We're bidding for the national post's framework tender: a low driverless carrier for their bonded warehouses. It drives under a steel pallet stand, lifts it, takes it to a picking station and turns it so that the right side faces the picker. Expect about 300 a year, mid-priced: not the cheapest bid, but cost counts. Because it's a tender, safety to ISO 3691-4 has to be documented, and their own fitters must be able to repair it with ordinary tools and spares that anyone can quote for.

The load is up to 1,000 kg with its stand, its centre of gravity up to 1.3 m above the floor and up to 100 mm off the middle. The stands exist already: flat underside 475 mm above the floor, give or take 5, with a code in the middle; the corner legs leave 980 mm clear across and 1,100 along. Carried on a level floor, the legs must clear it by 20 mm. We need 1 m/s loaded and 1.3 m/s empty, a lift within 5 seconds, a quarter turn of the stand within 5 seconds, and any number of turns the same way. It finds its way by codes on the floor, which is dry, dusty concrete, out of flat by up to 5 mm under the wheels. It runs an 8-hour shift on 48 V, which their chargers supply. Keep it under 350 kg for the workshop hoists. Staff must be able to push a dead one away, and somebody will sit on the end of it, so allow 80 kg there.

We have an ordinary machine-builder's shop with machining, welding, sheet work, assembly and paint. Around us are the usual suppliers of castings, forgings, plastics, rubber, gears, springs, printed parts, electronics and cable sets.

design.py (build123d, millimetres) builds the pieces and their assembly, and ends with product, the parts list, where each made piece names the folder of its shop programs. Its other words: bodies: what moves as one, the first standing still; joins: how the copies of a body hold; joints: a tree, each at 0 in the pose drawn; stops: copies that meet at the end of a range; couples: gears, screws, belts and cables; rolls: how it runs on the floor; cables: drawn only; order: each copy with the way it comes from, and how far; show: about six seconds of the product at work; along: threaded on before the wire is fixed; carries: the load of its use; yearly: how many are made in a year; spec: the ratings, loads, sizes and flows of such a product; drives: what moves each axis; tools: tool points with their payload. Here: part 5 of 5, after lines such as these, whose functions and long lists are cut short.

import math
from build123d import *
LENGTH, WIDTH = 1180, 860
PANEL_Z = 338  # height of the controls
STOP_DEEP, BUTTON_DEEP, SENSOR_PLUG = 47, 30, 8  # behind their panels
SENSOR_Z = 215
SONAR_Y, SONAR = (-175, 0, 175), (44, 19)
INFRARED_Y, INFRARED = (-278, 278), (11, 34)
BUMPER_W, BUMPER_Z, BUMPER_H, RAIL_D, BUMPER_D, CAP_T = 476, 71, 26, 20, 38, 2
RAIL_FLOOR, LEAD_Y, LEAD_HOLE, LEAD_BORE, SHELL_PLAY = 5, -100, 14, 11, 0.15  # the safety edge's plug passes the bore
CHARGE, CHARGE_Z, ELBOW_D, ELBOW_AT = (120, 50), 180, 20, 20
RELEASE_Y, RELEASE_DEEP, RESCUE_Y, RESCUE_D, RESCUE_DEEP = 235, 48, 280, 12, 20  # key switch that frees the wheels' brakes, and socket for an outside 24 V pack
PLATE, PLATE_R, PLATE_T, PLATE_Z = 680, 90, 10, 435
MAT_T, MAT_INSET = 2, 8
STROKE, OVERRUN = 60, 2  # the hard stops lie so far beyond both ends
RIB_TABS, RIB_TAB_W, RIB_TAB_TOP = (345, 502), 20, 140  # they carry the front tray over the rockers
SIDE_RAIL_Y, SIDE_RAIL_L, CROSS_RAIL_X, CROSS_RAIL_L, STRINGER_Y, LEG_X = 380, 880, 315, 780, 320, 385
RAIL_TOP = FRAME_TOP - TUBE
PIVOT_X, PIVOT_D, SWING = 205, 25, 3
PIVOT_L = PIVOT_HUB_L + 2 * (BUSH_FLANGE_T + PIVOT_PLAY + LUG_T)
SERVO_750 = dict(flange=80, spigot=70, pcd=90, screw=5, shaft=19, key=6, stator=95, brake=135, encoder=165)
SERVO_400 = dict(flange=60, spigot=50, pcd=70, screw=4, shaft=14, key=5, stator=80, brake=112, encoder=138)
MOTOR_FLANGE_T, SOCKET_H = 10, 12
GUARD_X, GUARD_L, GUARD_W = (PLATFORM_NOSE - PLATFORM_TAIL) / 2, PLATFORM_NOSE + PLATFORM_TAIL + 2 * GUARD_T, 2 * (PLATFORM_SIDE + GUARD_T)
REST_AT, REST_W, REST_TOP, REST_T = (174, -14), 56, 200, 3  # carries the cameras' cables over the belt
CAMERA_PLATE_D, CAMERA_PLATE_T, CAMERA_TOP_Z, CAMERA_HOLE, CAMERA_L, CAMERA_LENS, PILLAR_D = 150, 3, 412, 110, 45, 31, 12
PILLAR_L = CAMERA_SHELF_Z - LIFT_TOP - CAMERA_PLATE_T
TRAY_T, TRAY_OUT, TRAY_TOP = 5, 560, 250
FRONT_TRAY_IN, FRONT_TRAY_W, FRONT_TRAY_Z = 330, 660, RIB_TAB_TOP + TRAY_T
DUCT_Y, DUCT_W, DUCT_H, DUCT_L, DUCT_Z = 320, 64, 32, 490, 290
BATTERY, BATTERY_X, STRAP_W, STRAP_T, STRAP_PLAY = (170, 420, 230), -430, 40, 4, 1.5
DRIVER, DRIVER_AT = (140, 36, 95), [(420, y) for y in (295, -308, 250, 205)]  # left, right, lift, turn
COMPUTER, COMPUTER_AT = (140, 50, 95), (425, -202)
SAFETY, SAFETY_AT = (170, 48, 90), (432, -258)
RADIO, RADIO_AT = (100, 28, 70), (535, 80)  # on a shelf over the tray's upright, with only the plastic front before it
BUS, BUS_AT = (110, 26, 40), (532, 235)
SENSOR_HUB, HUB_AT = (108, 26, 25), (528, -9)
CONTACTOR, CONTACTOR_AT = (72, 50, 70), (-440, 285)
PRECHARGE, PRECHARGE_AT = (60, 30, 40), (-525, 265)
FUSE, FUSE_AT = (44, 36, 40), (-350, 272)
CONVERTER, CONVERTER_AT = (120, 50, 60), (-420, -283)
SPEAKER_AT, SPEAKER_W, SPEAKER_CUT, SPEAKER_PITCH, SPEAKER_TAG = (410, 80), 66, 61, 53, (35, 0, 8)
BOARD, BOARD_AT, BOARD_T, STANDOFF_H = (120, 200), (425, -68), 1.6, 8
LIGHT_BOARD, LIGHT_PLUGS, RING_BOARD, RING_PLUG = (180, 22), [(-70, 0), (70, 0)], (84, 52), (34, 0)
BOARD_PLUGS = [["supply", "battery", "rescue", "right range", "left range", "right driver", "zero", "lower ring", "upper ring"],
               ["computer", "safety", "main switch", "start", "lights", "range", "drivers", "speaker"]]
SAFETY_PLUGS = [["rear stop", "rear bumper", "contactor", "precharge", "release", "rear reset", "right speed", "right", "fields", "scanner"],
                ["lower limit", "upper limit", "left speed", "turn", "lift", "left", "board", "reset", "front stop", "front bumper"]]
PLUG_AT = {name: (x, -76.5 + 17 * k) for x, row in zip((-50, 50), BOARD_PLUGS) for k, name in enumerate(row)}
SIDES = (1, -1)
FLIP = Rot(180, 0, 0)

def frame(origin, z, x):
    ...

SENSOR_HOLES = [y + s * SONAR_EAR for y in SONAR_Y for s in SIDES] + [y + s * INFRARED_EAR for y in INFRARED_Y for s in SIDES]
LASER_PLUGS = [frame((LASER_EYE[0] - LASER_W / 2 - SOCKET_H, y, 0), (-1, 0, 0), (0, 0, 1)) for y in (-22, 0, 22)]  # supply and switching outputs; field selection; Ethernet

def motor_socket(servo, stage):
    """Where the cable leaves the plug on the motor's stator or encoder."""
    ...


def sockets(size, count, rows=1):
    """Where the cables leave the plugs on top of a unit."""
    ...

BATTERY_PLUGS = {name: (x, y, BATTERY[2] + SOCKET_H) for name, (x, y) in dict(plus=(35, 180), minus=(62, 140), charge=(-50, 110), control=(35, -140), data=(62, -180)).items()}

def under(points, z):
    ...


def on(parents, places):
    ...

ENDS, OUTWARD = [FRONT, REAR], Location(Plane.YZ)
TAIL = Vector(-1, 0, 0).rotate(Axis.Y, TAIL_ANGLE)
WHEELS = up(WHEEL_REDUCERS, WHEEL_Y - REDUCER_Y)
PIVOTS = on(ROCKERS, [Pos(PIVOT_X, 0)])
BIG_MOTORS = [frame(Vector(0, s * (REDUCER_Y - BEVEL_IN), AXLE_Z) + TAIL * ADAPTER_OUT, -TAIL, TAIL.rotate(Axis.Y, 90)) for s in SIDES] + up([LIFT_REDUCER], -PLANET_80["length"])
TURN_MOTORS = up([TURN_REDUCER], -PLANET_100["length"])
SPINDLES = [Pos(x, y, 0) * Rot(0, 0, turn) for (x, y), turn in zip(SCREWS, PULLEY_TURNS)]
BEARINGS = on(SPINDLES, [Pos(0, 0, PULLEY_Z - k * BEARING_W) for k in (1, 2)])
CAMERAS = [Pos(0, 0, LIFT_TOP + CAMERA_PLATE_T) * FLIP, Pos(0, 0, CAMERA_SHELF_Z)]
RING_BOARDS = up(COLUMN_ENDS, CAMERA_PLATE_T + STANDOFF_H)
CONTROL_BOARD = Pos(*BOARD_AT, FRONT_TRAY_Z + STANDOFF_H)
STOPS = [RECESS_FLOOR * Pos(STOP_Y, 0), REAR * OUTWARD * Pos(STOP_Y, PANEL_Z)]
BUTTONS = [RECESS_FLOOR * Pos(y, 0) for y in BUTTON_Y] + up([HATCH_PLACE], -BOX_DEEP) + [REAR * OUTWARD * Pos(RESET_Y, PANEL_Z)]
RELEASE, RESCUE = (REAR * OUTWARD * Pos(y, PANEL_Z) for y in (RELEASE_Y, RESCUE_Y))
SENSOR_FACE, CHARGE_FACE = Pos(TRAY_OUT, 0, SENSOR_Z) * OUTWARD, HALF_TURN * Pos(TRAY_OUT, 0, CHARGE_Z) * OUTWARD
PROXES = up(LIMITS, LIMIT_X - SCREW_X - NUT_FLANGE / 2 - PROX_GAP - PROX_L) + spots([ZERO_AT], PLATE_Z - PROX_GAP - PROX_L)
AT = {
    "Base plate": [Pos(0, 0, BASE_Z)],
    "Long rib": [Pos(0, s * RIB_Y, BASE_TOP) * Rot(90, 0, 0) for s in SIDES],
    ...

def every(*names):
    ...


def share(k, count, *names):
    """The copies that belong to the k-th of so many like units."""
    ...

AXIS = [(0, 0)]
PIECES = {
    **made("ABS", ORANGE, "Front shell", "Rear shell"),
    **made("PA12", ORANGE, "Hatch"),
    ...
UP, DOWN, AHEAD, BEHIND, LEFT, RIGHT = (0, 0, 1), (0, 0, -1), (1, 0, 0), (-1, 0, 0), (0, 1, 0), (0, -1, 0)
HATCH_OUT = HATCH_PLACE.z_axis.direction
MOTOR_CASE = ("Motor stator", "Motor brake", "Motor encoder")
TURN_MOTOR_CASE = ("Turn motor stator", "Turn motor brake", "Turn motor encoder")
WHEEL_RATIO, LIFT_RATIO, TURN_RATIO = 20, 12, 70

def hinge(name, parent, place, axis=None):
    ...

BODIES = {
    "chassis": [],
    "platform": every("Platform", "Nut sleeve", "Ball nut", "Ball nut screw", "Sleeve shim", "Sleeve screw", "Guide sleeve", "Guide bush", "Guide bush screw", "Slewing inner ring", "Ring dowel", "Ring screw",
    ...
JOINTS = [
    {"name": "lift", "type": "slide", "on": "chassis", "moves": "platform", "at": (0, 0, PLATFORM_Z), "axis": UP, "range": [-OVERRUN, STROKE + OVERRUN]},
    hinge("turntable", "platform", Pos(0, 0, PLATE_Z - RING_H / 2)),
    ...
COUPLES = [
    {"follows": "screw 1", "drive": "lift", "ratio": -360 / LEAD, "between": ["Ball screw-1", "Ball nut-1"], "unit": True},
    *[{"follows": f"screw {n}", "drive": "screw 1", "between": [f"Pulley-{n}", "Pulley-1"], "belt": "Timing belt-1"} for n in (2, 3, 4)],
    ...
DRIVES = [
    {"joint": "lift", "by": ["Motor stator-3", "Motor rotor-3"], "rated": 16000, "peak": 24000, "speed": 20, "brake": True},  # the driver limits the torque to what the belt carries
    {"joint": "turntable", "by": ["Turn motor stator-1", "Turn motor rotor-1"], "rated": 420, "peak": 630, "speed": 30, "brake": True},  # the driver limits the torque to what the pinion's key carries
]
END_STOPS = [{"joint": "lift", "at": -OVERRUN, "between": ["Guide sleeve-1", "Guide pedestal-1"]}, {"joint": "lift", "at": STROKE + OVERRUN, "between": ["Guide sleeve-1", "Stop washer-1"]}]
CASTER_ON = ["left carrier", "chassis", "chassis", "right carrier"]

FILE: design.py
for k, side in enumerate(("left", "right")):
    carrier, n = f"{side} carrier", k + 1
    BODIES[carrier] = (share(k, 2, "Rocker", "Rocker hub", "Caster pad", "Pivot bush", "Wheel reducer", "Wheel reducer screw") + share(k, 3, *MOTOR_CASE, "Motor screw")
                       + share(CASTER_ON.index(carrier), 4, "Caster plate", "Caster screw"))
    BODIES[f"{side} wheel"] = share(k, 2, "Tyre", "Wheel hub", "Wheel screw", "Wheel reducer flange")
    BODIES[f"{side} rotor"] = [f"Motor rotor-{n}", f"Wheel reducer input-{n}"]
    JOINTS += [{**hinge(f"{side} suspension", "chassis", PIVOTS[k], LEFT), "moves": carrier, "range": [-SWING, SWING], "holds_by": "load"},  # the floor under wheel and caster sets its angle
               hinge(f"{side} wheel", carrier, WHEELS[k], LEFT), hinge(f"{side} rotor", carrier, BIG_MOTORS[k])]
    COUPLES.append({"follows": f"{side} rotor", "drive": f"{side} wheel", "ratio": SIDES[k] * WHEEL_RATIO, "between": [f"Wheel reducer input-{n}", f"Wheel reducer flange-{n}"], "unit": True})
    DRIVES.append({"joint": f"{side} wheel", "by": [f"Motor stator-{n}", f"Motor rotor-{n}"], "rated": 43, "peak": 129, "speed": 860, "brake": True})
    END_STOPS += [{"joint": f"{side} suspension", "at": s * SWING, "between": [f"Rocker-{n}", buffer]} for s, buffer in zip(SIDES, share(k, 2, "Buffer"))]

UNDER_SHOULDER = [["Mitre gear-1", "Gear shim-1"], *[[spacer] for spacer in every("Screw spacer")]]
for k in range(4):
    n = k + 1
    BODIES[f"screw {n}"] = share(k, 4, "Ball screw", "Key", "Pulley", "Bearing inner ring", "Lock nut") + UNDER_SHOULDER[k]
    BODIES[f"caster swivel {n}"], BODIES[f"caster wheel {n}"] = share(k, 4, "Caster fork"), share(k, 4, "Caster wheel")
    JOINTS += [hinge(f"screw {n}", "chassis", BEARINGS[2 * k]), hinge(f"caster swivel {n}", CASTER_ON[k], AT["Caster fork"][k]), hinge(f"caster wheel {n}", f"caster swivel {n}", AT["Caster wheel"][2 * k], LEFT)]

for k in range(2):
    BODIES[f"idler {k + 1}"] = share(k, 2, "Idler roller")
    JOINTS.append(hinge(f"idler {k + 1}", "chassis", AT["Idler roller"][k]))


def joined(how, copies, hosts):
    """Joins each host to its equal share of the copies."""
    return [[copy, hosts[k * len(hosts) // len(copies)], how] for k, copy in enumerate(copies)]


JOINS = [
    *joined("weld", every("Long rib", "Cross rib", "Outrigger", "Caster seat", "Pivot gusset", "Pivot lug"), every("Base plate")),  # MAG fillets
    *[join for name in ("Outrigger", "Caster seat", "Pivot gusset") for join in joined("weld", every(name), every("Long rib"))],
    *joined("weld", 2 * every("Cross rib"), every("Long rib")),
    *joined("weld", every("Lift pad"), 2 * every("Long rib")),
    *[join for k in range(2) for join in joined("weld", 2 * share(k, 2, "Pivot lug"), share(k, 2, "Pivot gusset"))],
    *joined("weld", every("Rocker hub", "Caster pad"), 2 * every("Rocker")),
    *joined("weld", every("Frame leg"), every("Frame foot")),
    *joined("weld", every("Frame leg"), every("Side rail")),
    *joined("weld", 2 * every("Cross rail"), every("Side rail")),
    *joined("weld", 2 * every("Stringer"), every("Cross rail")),
    *joined("weld", 2 * every("Deck arm"), every("Cross rail", "End rail")),
    *joined("weld", every("Panel bracket", "Pin bracket"), 2 * every("Side panel")),  # spot welds
    *joined("glue", every("Shell bracket"), every("Front shell", "Rear shell")),  # methacrylate
    *joined("glue", every("Fascia", "Service box", "Status lens", "Indicator lens", "Light board"), every("Front shell")),  # acrylic tape
    *joined("glue", every("Stop backing"), every("Fascia", "Rear shell")),
    *joined("glue", every("Camera window"), every("Camera dome")),
    *joined("glue", every("Plate mat"), every("Lifting plate")),
    *joined("glue", every("Mat plug"), every("Lifting plate")),  # tape that peels off
    *joined("glue", every("Strap pad"), every("Battery")),
    *joined("glue", every("Bumper cap"), every("Safety edge")),
    *joined("glue", every("Buffer"), every("Base plate")),
    *joined("glue", every("Magnet"), every("Service box", "Hatch")),
    *joined("snap", every("Safety edge"), every("Bumper rail")),
    *joined("crimp", every("Rivet nut"), [f"{tube}-{n}" for tube, copies in (("Side rail", "11221212"), ("End rail", "1221"), ("Deck arm", "1432")) for n in copies]),  # set with a rivet tool, and drawn unset
    *joined("press", every("Cable bush"), every("Bumper rail")),  # it grips by ribs
    *joined("overmould", every("Tyre"), every("Wheel hub")),
    *joined("press", every("Panel pin"), every("Outrigger")),
    # The wrapped bushes are sold 0.04 to 0.08 over their H7 seats, and drawn as fitted
    *joined("press", every("Pivot bush"), every("Rocker hub")),
    *joined("press", every("Guide bush"), every("Guide sleeve")),
    # The solid dowels are only a light drive fit, m6 in H7; each stands in a blind hole
    *joined("press", every("Lift dowel"), every("Long rib")),
    *joined("press", every("Bracket dowel", "Column dowel"), every("Lift base")),
    *joined("press", every("Ring dowel", "Plate dowel"), every("Slewing inner ring", "Slewing gear ring")),
]

# ======== Order of assembly


def put(copies, way=None, travel=60):
    return {"put": [copies] if isinstance(copies, str) else copies, **({"from": way, "travel": travel} if way else {})}


def steer(copies, *moves):
    return {**put(copies), "path": list(moves)}


def group(name, *steps):
    return {"group": name, "steps": list(steps)}


def caster(k):
    return [put(share(k, 4, "Caster plate", "Caster fork", "Caster wheel"), DOWN, 90), put(share(k, 4, "Caster screw"), DOWN, 120)]


def drive_unit(k):
    n, out, inward = k + 1, (0, SIDES[k], 0), (0, -SIDES[k], 0)
    ends = list(zip((2 * k + 1, 2 * k + 2), (LEFT, RIGHT)))
    return [group(f"wheel {n}", put(f"Wheel hub-{n}"), put(f"Tyre-{n}", out)),  # the tyre is cured on its hub
            group(f"drive unit {n}", put(f"Rocker-{n}"), put(f"Rocker hub-{n}", out), put(f"Caster pad-{n}", inward), *[put(f"Pivot bush-{i}", way) for i, way in ends],
                  put(share(k, 2, "Wheel reducer", "Wheel reducer flange", "Wheel reducer input"), inward), put(share(k, 2, "Wheel reducer screw"), out),
                  put(share(k, 3, *MOTOR_CASE, "Motor rotor"), TAIL), put(share(k, 3, "Motor screw"), TAIL, 190), put(f"@wheel {n}", out), put(share(k, 2, "Wheel screw"), out)),
            put(f"@drive unit {n}", UP, 260), put(f"Pivot pin-{n}", out, PIVOT_L + 20),
            *[put(f"{name}-{i + 2}", way, 30) for name in ("End washer", "End screw") for i, way in ends]]


def screw_unit(k):
    n, felt = k + 1, every("Felt ring")[k:]
    return [group(f"screw unit {n}", put(share(k, 4, "Ball screw", "Ball nut")), put(f"Nut sleeve-{n}", UP, 130), put(share(k, 4, "Ball nut screw"), DOWN),
                  put(f"Key-{n}", SPINDLES[k].x_axis.direction), *[put(copy, DOWN, 130) for copy in UNDER_SHOULDER[k] + felt], put(f"Pulley-{n}", DOWN, 100), put(f"Bearing cap-{n}", DOWN),
                  *[put(share(2 * k + i, 8, "Bearing inner ring", "Bearing outer ring"), DOWN) for i in range(2)], put(f"Lock nut-{n}", DOWN)),
            put(f"@screw unit {n}", UP)]


def idler_unit(k):
    n = k + 1
    return [group(f"idler unit {n}", put(f"Idler foot-{n}"), put(share(k, 2, "Idler core", "Idler roller"), UP), put(f"Idler screw-{n}", UP, 80)), steer(f"@idler unit {n}", (55 * SIDES[k], 0, 0), (0, 0, 340))]


def guide_unit(k):
    n = k + 1
    return [group(f"guide {n}", put(f"Guide sleeve-{n}"), put(f"Guide bush-{n}", DOWN)), put(f"@guide {n}", UP, 120)]


def camera_end(k):
    way = (DOWN, UP)[k]
    return [put(share(k, 2, "Pillar screw", "Grommet") + share(k, 4, "Standoff"), way), put(f"Ring board-{k + 1}", way), put(share(k, 4, "Board screw"), way)]


def stop_button(n, out, inward):
    return [put([f"Stop button body-{n}", f"Stop button head-{n}"], out), put(f"Stop button nut-{n}", inward), put(f"Stop button contacts-{n}", inward)]


def bumper(k):
    n, out, sides = k + 1, (AHEAD, BEHIND)[k], ((RIGHT, LEFT), (LEFT, RIGHT))[k]
    return [group(f"rail {n}", put(f"Bumper rail-{n}"), put(f"Cable bush-{n}", -Vector(out))), put(f"@rail {n}", out), put(share(k, 2, "Bumper screw"), out),
            group(f"edge {n}", put(f"Safety edge-{n}"), *[put(cap, way) for cap, way in zip(share(k, 2, "Bumper cap"), sides)]), put(f"@edge {n}", out)]


ORDER = [
    put("Base plate-1"), put(every("Long rib"), UP), put(every("Cross rib", "Outrigger", "Caster seat", "Pivot gusset"), UP, 110), put(every("Pivot lug", "Lift pad"), UP),
    put(every("Buffer", "Lift dowel", "Panel pin"), UP), *drive_unit(0), *drive_unit(1), *[step for k in range(4) for step in caster(k)],
    put(every("Support post"), UP), put(every("Post screw"), DOWN),
    group("laser", put("Laser scanner-1"), *[put(share(k, 2, name), way) for k, way in enumerate((LEFT, RIGHT)) for name in ("Laser bracket", "Laser screw")]),
    put("@laser", UP, 120), put("Scanner hoop-1", DOWN), put(every("Laser bracket screw"), UP, 100),
    group("rear tray", put("Rear tray-1"), put(every("Battery cleat"), UP), put(every("Cleat screw"), DOWN)), put("@rear tray", UP), put("Front tray-1", UP), put(every("Tray screw"), UP),

    put(every("Ultrasonic sensor")[:3] + every("Infrared sensor"), AHEAD), put(every("Sensor screw")[:len(SENSOR_HOLES)], AHEAD),
    put(every("Ultrasonic sensor")[3:], BEHIND), put(every("Sensor screw")[len(SENSOR_HOLES):], BEHIND),
    put(every("Charging block", "Plus contact", "Minus contact"), BEHIND), put(every("Charging block screw"), BEHIND),
    put(every("Servo driver", "Safety controller", "Navigation computer", "Bus block", "Sensor hub", "Contactor", "Precharge unit", "Main fuse", "Converter", "Speaker") + share(1, 2, "Standoff"), UP, 150),
    put(every("Unit screw", "Speaker screw", "Control board"), UP, 150), put(share(1, 2, "Board screw"), UP), put("Radio bracket-1", UP), put(every("Radio bracket screw"), BEHIND, 30),
    group("lower camera", put("Column foot-1"), put("Camera-1", UP), put(share(0, 2, "Camera screw"), DOWN)),
    group("cameras", put("Camera shelf-1"), put("Camera-2", DOWN), put(share(1, 2, "Camera screw"), UP), put(every("Camera pillar"), DOWN), put(every("Shelf standoff"), UP), put("Camera plate-1", UP), *camera_end(1),
          put("Camera dome-1", UP), put("Camera window-1", UP), put(every("Dome screw"), DOWN, PILLAR_L + 20), put("@lower camera", DOWN, 80), *camera_end(0)),
    group("lift drive", put("Motor bracket-1"), put(every("Lift reducer", "Lift reducer shaft", "Lift reducer input"), AHEAD), put(every("Lift reducer screw"), BEHIND),
          put(share(2, 3, *MOTOR_CASE, "Motor rotor"), AHEAD), put(share(2, 3, "Motor screw"), AHEAD, 190), put("Gear shim-2", BEHIND), put("Mitre gear-2", BEHIND),
          put("End washer-1", BEHIND), put("End screw-1", BEHIND), put("Gear case-1", BEHIND), put(every("Gear case screw"), BEHIND, 80)),
    group("lift base", put("Lift base-1"), put(every("Guide pedestal", "Column dowel"), UP), put(every("Guide post"), UP, 80), put(every("Guide post screw"), DOWN, 220)),
    put("@lift base", UP, 200), put(every("Lift base screw"), UP),
    put(every("Bearing housing"), UP), put(every("Bearing shim"), UP), *[step for k in range(4) for step in screw_unit(k)], put(every("Housing screw"), UP, 340),
    {"put": ["Timing belt-1"], "in_place": "wound"},  # endless: 1184 over its teeth, it is dropped slack over the sleeves, which are 1166 round
    *idler_unit(0), *idler_unit(1), put(every("Idler foot screw"), UP),
    steer("@lift drive", (37, 0, 0), (0, 0, 330)), put(every("Bracket dowel"), UP), put(every("Motor bracket screw"), UP),
    steer("Gear case cap-1", (-40, 0, 0), (0, 0, 260)), put(every("Case cap screw"), BEHIND),  # the case is packed with gear grease
    put("@cameras", UP, 350), put(every("Column screw"), UP, 350),
    group("limit switches", put("Limit bracket-1"), put(every("Proximity switch")[:2], AHEAD), put(["Switch nut-1", "Switch nut-3"], BEHIND), put(["Switch nut-2", "Switch nut-4"], AHEAD)),
    steer("@limit switches", (10, 0, 0), (0, 0, 340)), put(every("Limit bracket screw"), UP, 340), put("Cable rest-1", UP, 320), put(every("Cable rest screw"), UP, 320),
    put("Radio-1", UP), put(every("Radio screw"), UP, 100),
    group("turn drive", put(every("Turn reducer", "Turn reducer shaft", "Turn reducer input")), put(every(*TURN_MOTOR_CASE, "Turn motor rotor"), DOWN), put(every("Turn motor screw"), DOWN, 160)),
    group("platform", put("Platform-1"), put("@turn drive", DOWN), put(every("Turn reducer screw"), UP), put("Pinion-1", UP), put("End washer-2", UP), put("End screw-2", UP),
          put("Proximity switch-3", UP), put("Switch nut-5", UP), put("Switch nut-6", DOWN)),
    put(every("Sleeve shim"), UP), put("@platform", UP, 330), *[step for k in range(4) for step in guide_unit(k)], put(every("Guide bush screw"), UP), put(every("Sleeve screw"), UP),
    put(every("Stop washer"), UP), put(every("Stop washer screw"), UP),
    group("slewing ring", put(every("Slewing inner ring", "Slewing gear ring")), put(every("Ring dowel"), DOWN), put(every("Plate dowel"), UP)),
    put("@slewing ring", UP), put(every("Ring screw"), UP),
    put("Lift guard-1", LEFT, GUARD_W / 2), put("Lift guard-2", RIGHT, GUARD_W / 2), *[put(screw, place.z_axis.direction, 30) for screw, place in zip(every("Guard screw"), AT["Guard screw"])],
    put(every("Cable tray"), UP), put(every("Cable tray screw"), UP),
    group("deck frame", put("Cross rail-1"), put(every("Stringer"), BEHIND), put("Cross rail-2", BEHIND), put(share(0, 2, "Deck arm"), AHEAD), put("End rail-1", AHEAD),
          put(share(1, 2, "Deck arm"), BEHIND), put("End rail-2", BEHIND), put(every("Side rail"), DOWN), put(every("Frame leg"), DOWN), put(every("Frame foot"), DOWN), put(every("Rivet nut"), UP)),
    put("@deck frame", UP, 420), put(every("Frame screw"), DOWN),
    group("plate", put("Lifting plate-1"), put("Opening ring-1", DOWN), put(every("Opening ring screw", "Zero flag screw"), DOWN, 110)),
    put("@plate", UP, 120), put(every("Plate screw"), UP), put("Plate mat-1", UP), put(every("Mat plug"), UP),
    put("Battery-1", UP, 350), put(every("Strap pad"), UP), put("Battery strap-1", UP, 330), put(every("Strap screw"), UP),
    group("left panel", put("Side panel-1"), put(share(0, 2, "Panel bracket", "Pin bracket"), RIGHT)), steer("@left panel", (0, 0, 10), (0, 80, 0)),
    group("right panel", put("Side panel-2"), put(share(1, 2, "Panel bracket", "Pin bracket"), LEFT)), steer("@right panel", (0, 0, 10), (0, -80, 0)),
    put(every("Panel screw"), UP),
    group("fascia", put("Fascia-1"), put("Stop backing-1", BEHIND), put(every("Push button")[:2], AHEAD), put(every("Button nut")[:2], BEHIND), *stop_button(1, AHEAD, BEHIND)),
    group("main switch", put("Service box-1"), put("Push button-3", HATCH_OUT), put("Button nut-3", -HATCH_OUT), put(share(0, 2, "Magnet"), HATCH_OUT)),
    group("hatch", put("Hatch-1"), put(share(1, 2, "Magnet"), -HATCH_OUT)),
    group("front end", put("Front shell-1"), put("Shell bracket-1", RIGHT), put("Shell bracket-2", LEFT), put("@main switch", LEFT), put("@fascia", AHEAD, 90),
          put(every("Status lens", "Indicator lens"), (1, 0, 1)), put(every("Light board"), (-1, 0, -1), 15), put("@hatch", HATCH_OUT)),
    group("rear end", put("Rear shell-1"), put("Shell bracket-3", LEFT), put("Shell bracket-4", RIGHT), put("Stop backing-2", AHEAD), *stop_button(2, BEHIND, AHEAD),
          put([*every("Release switch", "Rescue socket"), "Push button-4"], BEHIND), put([*every("Release switch nut", "Rescue socket nut"), "Button nut-4"], AHEAD)),
    put("@front end", AHEAD, 230), put("@rear end", BEHIND, 230), put(every("Shell screw"), UP), *bumper(0), *bumper(1),
    *[steer(cover, (0, 0, 2), (s * (PLATE / 2 + 10), 0, 0), (0, 0, 40)) for cover, s in zip(every("Front cover", "Rear cover"), SIDES)], put(every("Cover screw"), UP),
    put("Belly pan-1", DOWN), put(every("Belly pan screw"), DOWN),
]


# ======== Harness


def lead(place, length, body="chassis"):
    """A cable's end: its body, its terminal, and where it has come straight out of it."""
    return body, place.position, (place * Pos(0, 0, length)).position


def rise(point, z):
    return lead(Pos(point), z - Vector(point).Z)


def to_rest(place, over):
    """Up or down the camera column, to so far over the cable rest."""
    return lead(place, abs(REST_TOP + over - place.position.Z))


def terminals(place, size, *names):
    return {name: (place * Pos(point)).position for name, point in zip(names, sockets(size, len(names)))}


def cable(kind, start, *way):
    """A cable over corners, each given by the coordinates that change. From a moving body it hangs in a slack bow as far as the first."""
    (d, colour), (body, *points), (*corners_on_way, (_, terminal, last)) = kind, start, way
    for corner in corners_on_way:
        points.append(Vector(*{**dict(zip("xyz", points[-1])), **corner}.values()))
    points += [last, terminal] if (last - points[-1]).length > d else [terminal]
    through = []
    if body != "chassis":
        through, points = [[body, point, (points[1] - points[0]).normalized()] for point in points[:2]], points[2:]
    runs = [(b - a).normalized() for a, b in zip(points, points[1:])]
    through.append(["chassis", points[0], runs[0]])
    for corner, before, after in zip(points[1:], runs, runs[1:]):
        setback = BEND * d * math.tan(math.radians(before.get_angle(after)) / 2)
        through += [["chassis", corner - before * setback, before], ["chassis", corner + after * setback, after]]
    return {"d": d, "finish": f"{colour} rubber", "through": through + [["chassis", terminal, runs[-1]]]}


BEND = 3.2  # cable diameters
PLUS, MINUS, CHARGING, FEED, MOTOR_LEAD, ENCODER_LEAD = (9, "red"), (9, "black"), (11, "black"), (8, "black"), (9, "orange"), (6, "green")
SUPPLY, CAN, ETHERNET, SIGNAL = (6, "black"), (5, "#6b3fa0"), (5.5, "blue"), (4, "grey")
LANES, THIN_LANES = [DUCT_Y - 25 + 12 * k for k in range(5)], [13 - DUCT_Y - 7.5 * k for k in range(6)]  # in the cable trays
LOWER, UPPER, TOPMOST = DUCT_Z + 10, DUCT_Z + 22, DUCT_Z + 29
OVER_BATTERY, OVER_UNITS, OVER_BOARD, OVER_HUB, OVER_UPRIGHT, OVER_LIFT_MOTOR = RAIL_TOP - 10, FRONT_TRAY_Z + DRIVER[2] + 40, FRONT_TRAY_Z + 42, FRONT_TRAY_Z + 58, TRAY_TOP + 20, UPPER + 48
LEFT_DRIVER, RIGHT_DRIVER, LIFT_DRIVER, TURN_DRIVER = (terminals(place, DRIVER, "stator", "encoder", "speed", "can in", "can out", "safety", "supply") for place in AT["Servo driver"])
LEFT_ROW = {"left": LEFT_DRIVER, "lift": LIFT_DRIVER, "turn": TURN_DRIVER}
ON_SAFETY = {name: (AT["Safety controller"][0] * Pos(point)).position for name, point in zip(sum(SAFETY_PLUGS, []), sockets(SAFETY, 10, rows=2))}
ON_COMPUTER = terminals(*AT["Navigation computer"], COMPUTER, "lower camera", "upper camera", "board", "laser", "radio")
ON_BUS = terminals(*AT["Bus block"], BUS, "right", "turn", "lift", "left", "minus", "plus")
ON_HUB = terminals(*AT["Sensor hub"], SENSOR_HUB, INFRARED_Y[0], SONAR_Y[0], "board", *SONAR_Y[1:], INFRARED_Y[1])
ON_CONTACTOR, ON_FUSE = terminals(*AT["Contactor"], CONTACTOR, "bypass", "coil", "out", "in"), terminals(*AT["Main fuse"], FUSE, "in", "out")
ON_PRECHARGE = terminals(*AT["Precharge unit"], PRECHARGE, "coil", "bypass")
ON_CONVERTER, ON_RADIO = terminals(*AT["Converter"], CONVERTER, "in", "out"), terminals(*AT["Radio"], RADIO, "network")
ON_BATTERY = {name: (AT["Battery"][0] * Pos(point)).position for name, point in BATTERY_PLUGS.items()}
ON_BOARD = {name: (CONTROL_BOARD * Pos(x, y, BOARD_T)).position for name, (x, y) in PLUG_AT.items()}
ON_STOPS, ON_BUTTONS = on(STOPS, under(AXIS, -STOP_DEEP)), on(BUTTONS, under(AXIS, -BUTTON_DEEP))
ON_EDGES = on(ENDS, [frame((SHELL_PLAY + RAIL_D - 7, LEAD_Y, BUMPER_Z), BEHIND, UP)])
ON_CAMERAS, ON_RINGS = on(CAMERAS, under(AXIS, -CAMERA_L - SOCKET_H)), on(RING_BOARDS, under([RING_PLUG], 0))
ON_LIGHTS, ON_PROXES = on(AT["Light board"], under(LIGHT_PLUGS, 0)), on(PROXES, [FLIP])
ON_SONARS, ON_INFRAREDS = (on(AT[name], under(AXIS, -SENSOR_PLUG)) for name in ("Ultrasonic sensor", "Infrared sensor"))
ON_LASER, ON_ELBOW = on(AT["Laser scanner"], LASER_PLUGS), (CHARGE_FACE * Pos(0, ELBOW_D / 2, -ELBOW_AT)).position


def to_board(name):
    """Along the right cable tray, down at its front end, and across to a plug of the control board."""
    k = BOARD_PLUGS[0].index(name)
    return dict(x=-DUCT_L / 2 - 30, y=THIN_LANES[k], z=LOWER), dict(x=FRONT_TRAY_IN - 12 - 10 * k), dict(z=OVER_BOARD), dict(y=ON_BOARD[name].Y), rise(ON_BOARD[name], OVER_BOARD)


def to_safety(name):
    """Round the battery and along the right cable tray, to a plug of the safety controller."""
    lane = THIN_LANES[SAFETY_PLUGS[0].index(name)]
    return dict(y=lane), dict(x=BATTERY_X - 40, z=TOPMOST), dict(x=ON_SAFETY[name].X), rise(ON_SAFETY[name], TOPMOST)


def from_scanner(k, z):
    """Out of the scanner's back, forward under the front tray, and up in front of it to that height."""
    return lead(ON_LASER[k], 20 + 8 * k), dict(y=LEAD_Y - 10 - 8 * k, z=RIB_TAB_TOP - 6), dict(x=TRAY_OUT + 12), dict(z=z)


CABLES = [  # tied to the trays and the cable rest; the ties aren't drawn
    # 48 V
    cable(PLUS, rise(ON_BATTERY["plus"], OVER_BATTERY), rise(ON_FUSE["in"], OVER_BATTERY)),
    cable(PLUS, rise(ON_FUSE["out"], 235), rise(ON_CONTACTOR["in"], 235)),
    cable(PLUS, rise(ON_CONTACTOR["out"], LOWER), dict(x=-390, y=LANES[4]), dict(x=BUS_AT[0]), rise(ON_BUS["plus"], LOWER)),
    cable(MINUS, rise(ON_BATTERY["minus"], OVER_BATTERY), dict(x=-300, y=LANES[3]), dict(z=LOWER), dict(x=500), rise(ON_BUS["minus"], LOWER)),
    cable(SUPPLY, rise(ON_CONTACTOR["bypass"], 225), rise(ON_PRECHARGE["bypass"], 225)),
    *[cable(FEED, rise(ON_BUS[way], OVER_UNITS), rise(driver["supply"], OVER_UNITS)) for way, driver in LEFT_ROW.items()],
    cable(FEED, rise(ON_BUS["right"], LOWER), dict(x=505, y=150), dict(y=-270), rise(RIGHT_DRIVER["supply"], LOWER)),
    cable(CHARGING, rise(ON_ELBOW, OVER_BATTERY + 4), rise(ON_BATTERY["charge"], OVER_BATTERY + 4)),
    cable(SUPPLY, rise(ON_BATTERY["control"], OVER_BATTERY), rise(ON_CONVERTER["in"], OVER_BATTERY)),
    # 24 V, battery data and the rear range sensors
    cable(SUPPLY, rise(ON_CONVERTER["out"], LOWER), *to_board("supply")),
    cable(CAN, rise(ON_BATTERY["data"], OVER_BATTERY), dict(x=-340, y=-250), *to_board("battery")),
    cable(SUPPLY, lead(RESCUE * Pos(0, 0, -RESCUE_DEEP) * FLIP, 25), dict(x=-470, y=THIN_LANES[2], z=LOWER - 10), *to_board("rescue")),
    cable(SIGNAL, lead(ON_SONARS[4], 16), dict(y=THIN_LANES[3]), *to_board("right range")),
    cable(SIGNAL, lead(ON_SONARS[3], 26), dict(y=THIN_LANES[4]), *to_board("left range")),
    # the stop circuit
    cable(SIGNAL, lead(ON_STOPS[1], 15), *to_safety("rear stop")),
    cable(SIGNAL, lead(ON_EDGES[1], 34), dict(z=LOWER), *to_safety("rear bumper")),
    cable(SIGNAL, rise(ON_CONTACTOR["coil"], LOWER), dict(x=-550), *to_safety("contactor")),
    cable(SIGNAL, rise(ON_PRECHARGE["coil"], LOWER - 10), *to_safety("precharge")),
    cable(SIGNAL, lead(RELEASE * Pos(0, 0, -RELEASE_DEEP) * FLIP, 24), *to_safety("release")),
    cable(SIGNAL, lead(ON_BUTTONS[3], 16), dict(x=-528, z=UPPER), *to_safety("rear reset")),
    cable(SIGNAL, lead(ON_EDGES[0], 34), dict(z=OVER_UPRIGHT), dict(x=ON_SAFETY["front bumper"].X), rise(ON_SAFETY["front bumper"], OVER_UPRIGHT)),
    cable(SIGNAL, lead(ON_STOPS[0], 10), rise(ON_SAFETY["front stop"], PANEL_Z)),
    cable(SIGNAL, lead(ON_BUTTONS[1], 85), rise(ON_SAFETY["reset"], PANEL_Z)),
    *[cable(SIGNAL, *from_scanner(k, z), dict(x=540), dict(y=ON_SAFETY[name].Y), rise(ON_SAFETY[name], z)) for k, (name, z) in enumerate((("scanner", OVER_UPRIGHT), ("fields", OVER_UNITS)))],
    cable(ENCODER_LEAD, rise(LEFT_DRIVER["speed"], OVER_LIFT_MOTOR), rise(ON_SAFETY["left speed"], OVER_LIFT_MOTOR)),
    cable(ENCODER_LEAD, rise(RIGHT_DRIVER["speed"], LOWER), rise(ON_SAFETY["right speed"], LOWER)),
    *[cable(SIGNAL, lead(switch, 30), dict(y=ON_SAFETY[name].Y, z=z), rise(ON_SAFETY[name], z)) for switch, name, z in zip(ON_PROXES, ("lower limit", "upper limit"), (OVER_UPRIGHT, OVER_UNITS))],
    cable(SIGNAL, rise(ON_SAFETY["right"], OVER_UNITS), rise(RIGHT_DRIVER["safety"], OVER_UNITS)),
    *[cable(SIGNAL, *[rise(end, OVER_LIFT_MOTOR + 5 - 5 * k) for end in (ON_SAFETY[way], driver["safety"])]) for k, (way, driver) in enumerate(LEFT_ROW.items())],
    # controls, lights and speaker
    cable(SIGNAL, lead(ON_BUTTONS[0], 15), rise(ON_BOARD["start"], PANEL_Z - 20)),
    cable(SIGNAL, lead(ON_BUTTONS[2], 20), dict(z=OVER_LIFT_MOTOR + 10), rise(ON_BOARD["main switch"], OVER_LIFT_MOTOR + 10)),
    cable(SIGNAL, lead(ON_LIGHTS[0], 30), dict(x=ON_BOARD["lights"].X, y=-200), rise(ON_BOARD["lights"], OVER_BATTERY)),
    *[cable(SIGNAL, lead(ON_LIGHTS[k], 25), lead(ON_LIGHTS[k + 1], 25)) for k in (1, 3)],
    cable(SIGNAL, rise(ON_BOARD["speaker"], OVER_BOARD - 8), rise((AT["Speaker"][0] * Pos(SPEAKER_TAG)).position, OVER_BOARD - 8)),
    # CAN bus, with 24 V for the logic and the brakes; the last driver at each end is switched to terminate it
    cable(CAN, rise(ON_BOARD["drivers"], OVER_BOARD), dict(x=500, y=20), dict(y=160), dict(x=TURN_DRIVER["can in"].X), dict(z=OVER_UNITS), rise(TURN_DRIVER["can in"], OVER_UNITS)),
    *[cable(CAN, rise(a, OVER_UNITS), rise(b, OVER_UNITS)) for a, b in ((TURN_DRIVER["can out"], LIFT_DRIVER["can out"]), (LIFT_DRIVER["can in"], LEFT_DRIVER["can in"]))],
    *[cable(CAN, rise(a, z), rise(b, z)) for a, b, z in ((ON_BOARD["computer"], ON_COMPUTER["board"], OVER_UPRIGHT), (ON_BOARD["safety"], ON_SAFETY["board"], LOWER))],
    cable(CAN, rise(ON_BOARD["right driver"], DUCT_Z), dict(x=SAFETY_AT[0], y=-150), dict(y=-282), rise(RIGHT_DRIVER["can out"], DUCT_Z)),
    cable(CAN, rise(ON_BOARD["range"], OVER_HUB), rise(ON_HUB["board"], OVER_HUB)),
    *[cable(SIGNAL, lead(sensor, TRAY_OUT - SENSOR_PLUG - HUB_AT[0]), rise(ON_HUB[y], SENSOR_Z)) for sensor, y in zip(ON_SONARS, SONAR_Y)],
    *[cable(SIGNAL, lead(sensor, 13.5), dict(z=SENSOR_Z + 28), dict(y=y / 2), rise(ON_HUB[y], SENSOR_Z + 28)) for sensor, y in zip(ON_INFRAREDS, INFRARED_Y)],
    # Ethernet
    cable(ETHERNET, to_rest(ON_CAMERAS[0], 3), dict(x=325, y=-50), dict(y=COMPUTER_AT[1]), dict(z=OVER_UNITS), rise(ON_COMPUTER["lower camera"], OVER_UNITS)),
    cable(ETHERNET, to_rest(ON_CAMERAS[1], 9), dict(x=315, y=-50), dict(y=COMPUTER_AT[1]), dict(z=LOWER), rise(ON_COMPUTER["upper camera"], LOWER)),
    cable(ETHERNET, *from_scanner(2, OVER_UNITS + 8), rise(ON_COMPUTER["laser"], OVER_UNITS + 8)),
    cable(ETHERNET, rise(ON_RADIO["network"], OVER_LIFT_MOTOR + 20), rise(ON_COMPUTER["radio"], OVER_LIFT_MOTOR + 20)),
    # ring lights and the turntable's zero switch
    cable(SIGNAL, to_rest(ON_RINGS[0], 2.5), rise(ON_BOARD["lower ring"], REST_TOP + 2.5)),
    cable(SIGNAL, to_rest(ON_RINGS[1], 7), rise(ON_BOARD["upper ring"], REST_TOP + 7)),
    cable(SIGNAL, lead(ON_PROXES[2], 20, "platform"), dict(x=CROSS_RAIL_X - 20, y=ON_BOARD["zero"].Y, z=RAIL_TOP - 25), dict(z=RAIL_TOP - 3), rise(ON_BOARD["zero"], RAIL_TOP - 3)),
]

for k, (kind, stage, level) in enumerate(((MOTOR_LEAD, "stator", LOWER), (ENCODER_LEAD, "encoder", UPPER))):  # phases and brake; encoder
    socket = motor_socket(SERVO_750, stage)
    CABLES += [
        *[cable(kind, lead(motor * socket, 50, body), dict(x=20, y=y, z=level + 40 + 5 * k), dict(x=110, z=level), dict(x=320), rise(driver[stage], level))
          for motor, body, y, driver in ((BIG_MOTORS[0], "left carrier", LANES[1], LEFT_DRIVER), (BIG_MOTORS[1], "right carrier", -LANES[0], RIGHT_DRIVER))],
        cable(kind, rise((BIG_MOTORS[2] * socket).position, level + 35), rise(LIFT_DRIVER[stage], level + 35)),
        cable(kind, lead(TURN_MOTORS[0] * motor_socket(SERVO_400, stage), 15, "platform"), dict(x=-295 - 15 * k, y=LANES[0], z=230), dict(z=level), dict(x=270),
              dict(x=305, y=TURN_DRIVER[stage].Y), rise(TURN_DRIVER[stage], level)),
    ]

LOAD_FACE = PLATE_Z + PLATE_T + MAT_T

product = {
    "name": "Shelf-lifting warehouse AGV, 1000 kg",
    "yearly": 300,
    "pieces": PIECES,
    "bodies": BODIES,
    "joins": JOINS,
    "joints": JOINTS,
    "stops": END_STOPS,
    "couples": COUPLES,
    "drives": DRIVES,
    "tools": [{"on": "Lifting plate-1", "at": (0, 0, LOAD_FACE), "payload_kg": 1000}],
    "carries": [{"on": ["Plate mat-1"], "newtons": 9810}],
    "rolls": {"along": AHEAD, "wheels": [["left wheel", "Tyre-1"], ["right wheel", "Tyre-2"], *[[f"caster wheel {k + 1}", *share(k, 4, "Caster wheel")] for k in range(4)]]},
    # 48 V, 100 A fuse: battery, main fuse, contactor, bus block, and from there 20 A (60 A peak) to each of the four servo drivers.
    # The precharge unit lies across the contactor and fills the drivers' capacitors with 2.3 A at most; the contactor closes a second later.
    # Each driver feeds its motor and its 24 V spring brake through one cable, and reads its encoder through a second.
    # 24 V, 8.3 A: converter (on the battery's 10 A outlet, ahead of the contactor) to the control board, which splits it into three fused rails; 4.7 A with everything on.
    #   Drive rail, 4 A fuse, 2.2 A: four brakes (3 x 11 W and 7 W) and the drivers' logic (4 x 3 W).
    #   Safety rail, 1.5 A fuse, 0.8 A: safety controller, scanner, the lift's two switches, the coils of contactor and precharge unit.
    #   Logic rail, 3 A fuse, 1.7 A: computer with cameras and radio, range sensors, zero switch, lights, and the board's 5 V and 3.3 V.
    # The rescue socket has a 6.3 A fuse of its own, and feeds drive and safety rail through diodes behind their fuses.
    # The safety controller reads both channels of each stop button, of the scanner and of the release switch, both edges (a cut or crushed lead is a stop), both reset buttons,
    # both wheels' encoders (speed and direction) and the lift's two switches, which must change in turn at each stroke.
    # From these it picks the scanner's field, and holds the speed to it: 1.6 m long to 1.5 m/s, 1.2 m to 1.2 m/s (the most with the lift up), 0.25 m to 0.3 m/s (under a stand, at a station, in a queue, on the spot);
    # 0.96 m wide while the lift is down, else 1.4 m. A stop takes 1.2, 0.8 and 0.08 m, with 0.12 s to react.
    # On a stop the drivers brake at 1.1 m/s2, into the battery. At standstill, or within 0.1 s if a wheel lags behind that ramp, it takes both torque-off channels away, which sets the brakes.
    # After a field stop the robot goes on by itself when the field has been clear for 2 s. Stop buttons, edges and a broken speed limit also open the contactor, and are latched until reset, with both mirror contacts open.
    # While reset is held the robot may creep away from a pressed edge. The release switch holds the torque off and frees the wheels' brakes, for pushing by hand.
    # Zero switch and start go to the board's inputs; computer, drivers, safety controller, battery and range sensors hang on its CAN bus; cameras, scanner and radio on the computer's Ethernet.
    # It drives forward; it backs only to its charger, empty with the lift down, at a monitored 0.15 m/s, watched by the rear range sensors. The rear edge stops it at 1.5 m/s2, in 15 mm of the edge's 18.
    # The main switch wakes the battery's protection board, which keeps the charging contacts dead until the robot has docked, and then takes 30 A.
    "cables": CABLES,
    "order": ORDER,
    "show": [
        {"light": True, "seconds": 0.3},
        {"move": {"roll": 400}, "seconds": 1.2},
        {"move": {"lift": STROKE}, "seconds": 3},
        {"move": {"roll": 800, "turntable": 90}, "seconds": 3},
        {"move": {"lift": 0}, "seconds": 3},
    ],
    "spec": {"size": [LENGTH + 2 * BUMPER_D, WIDTH, LOAD_FACE], "grams": 250000, "volts": 48, "run_hours": 8},
}
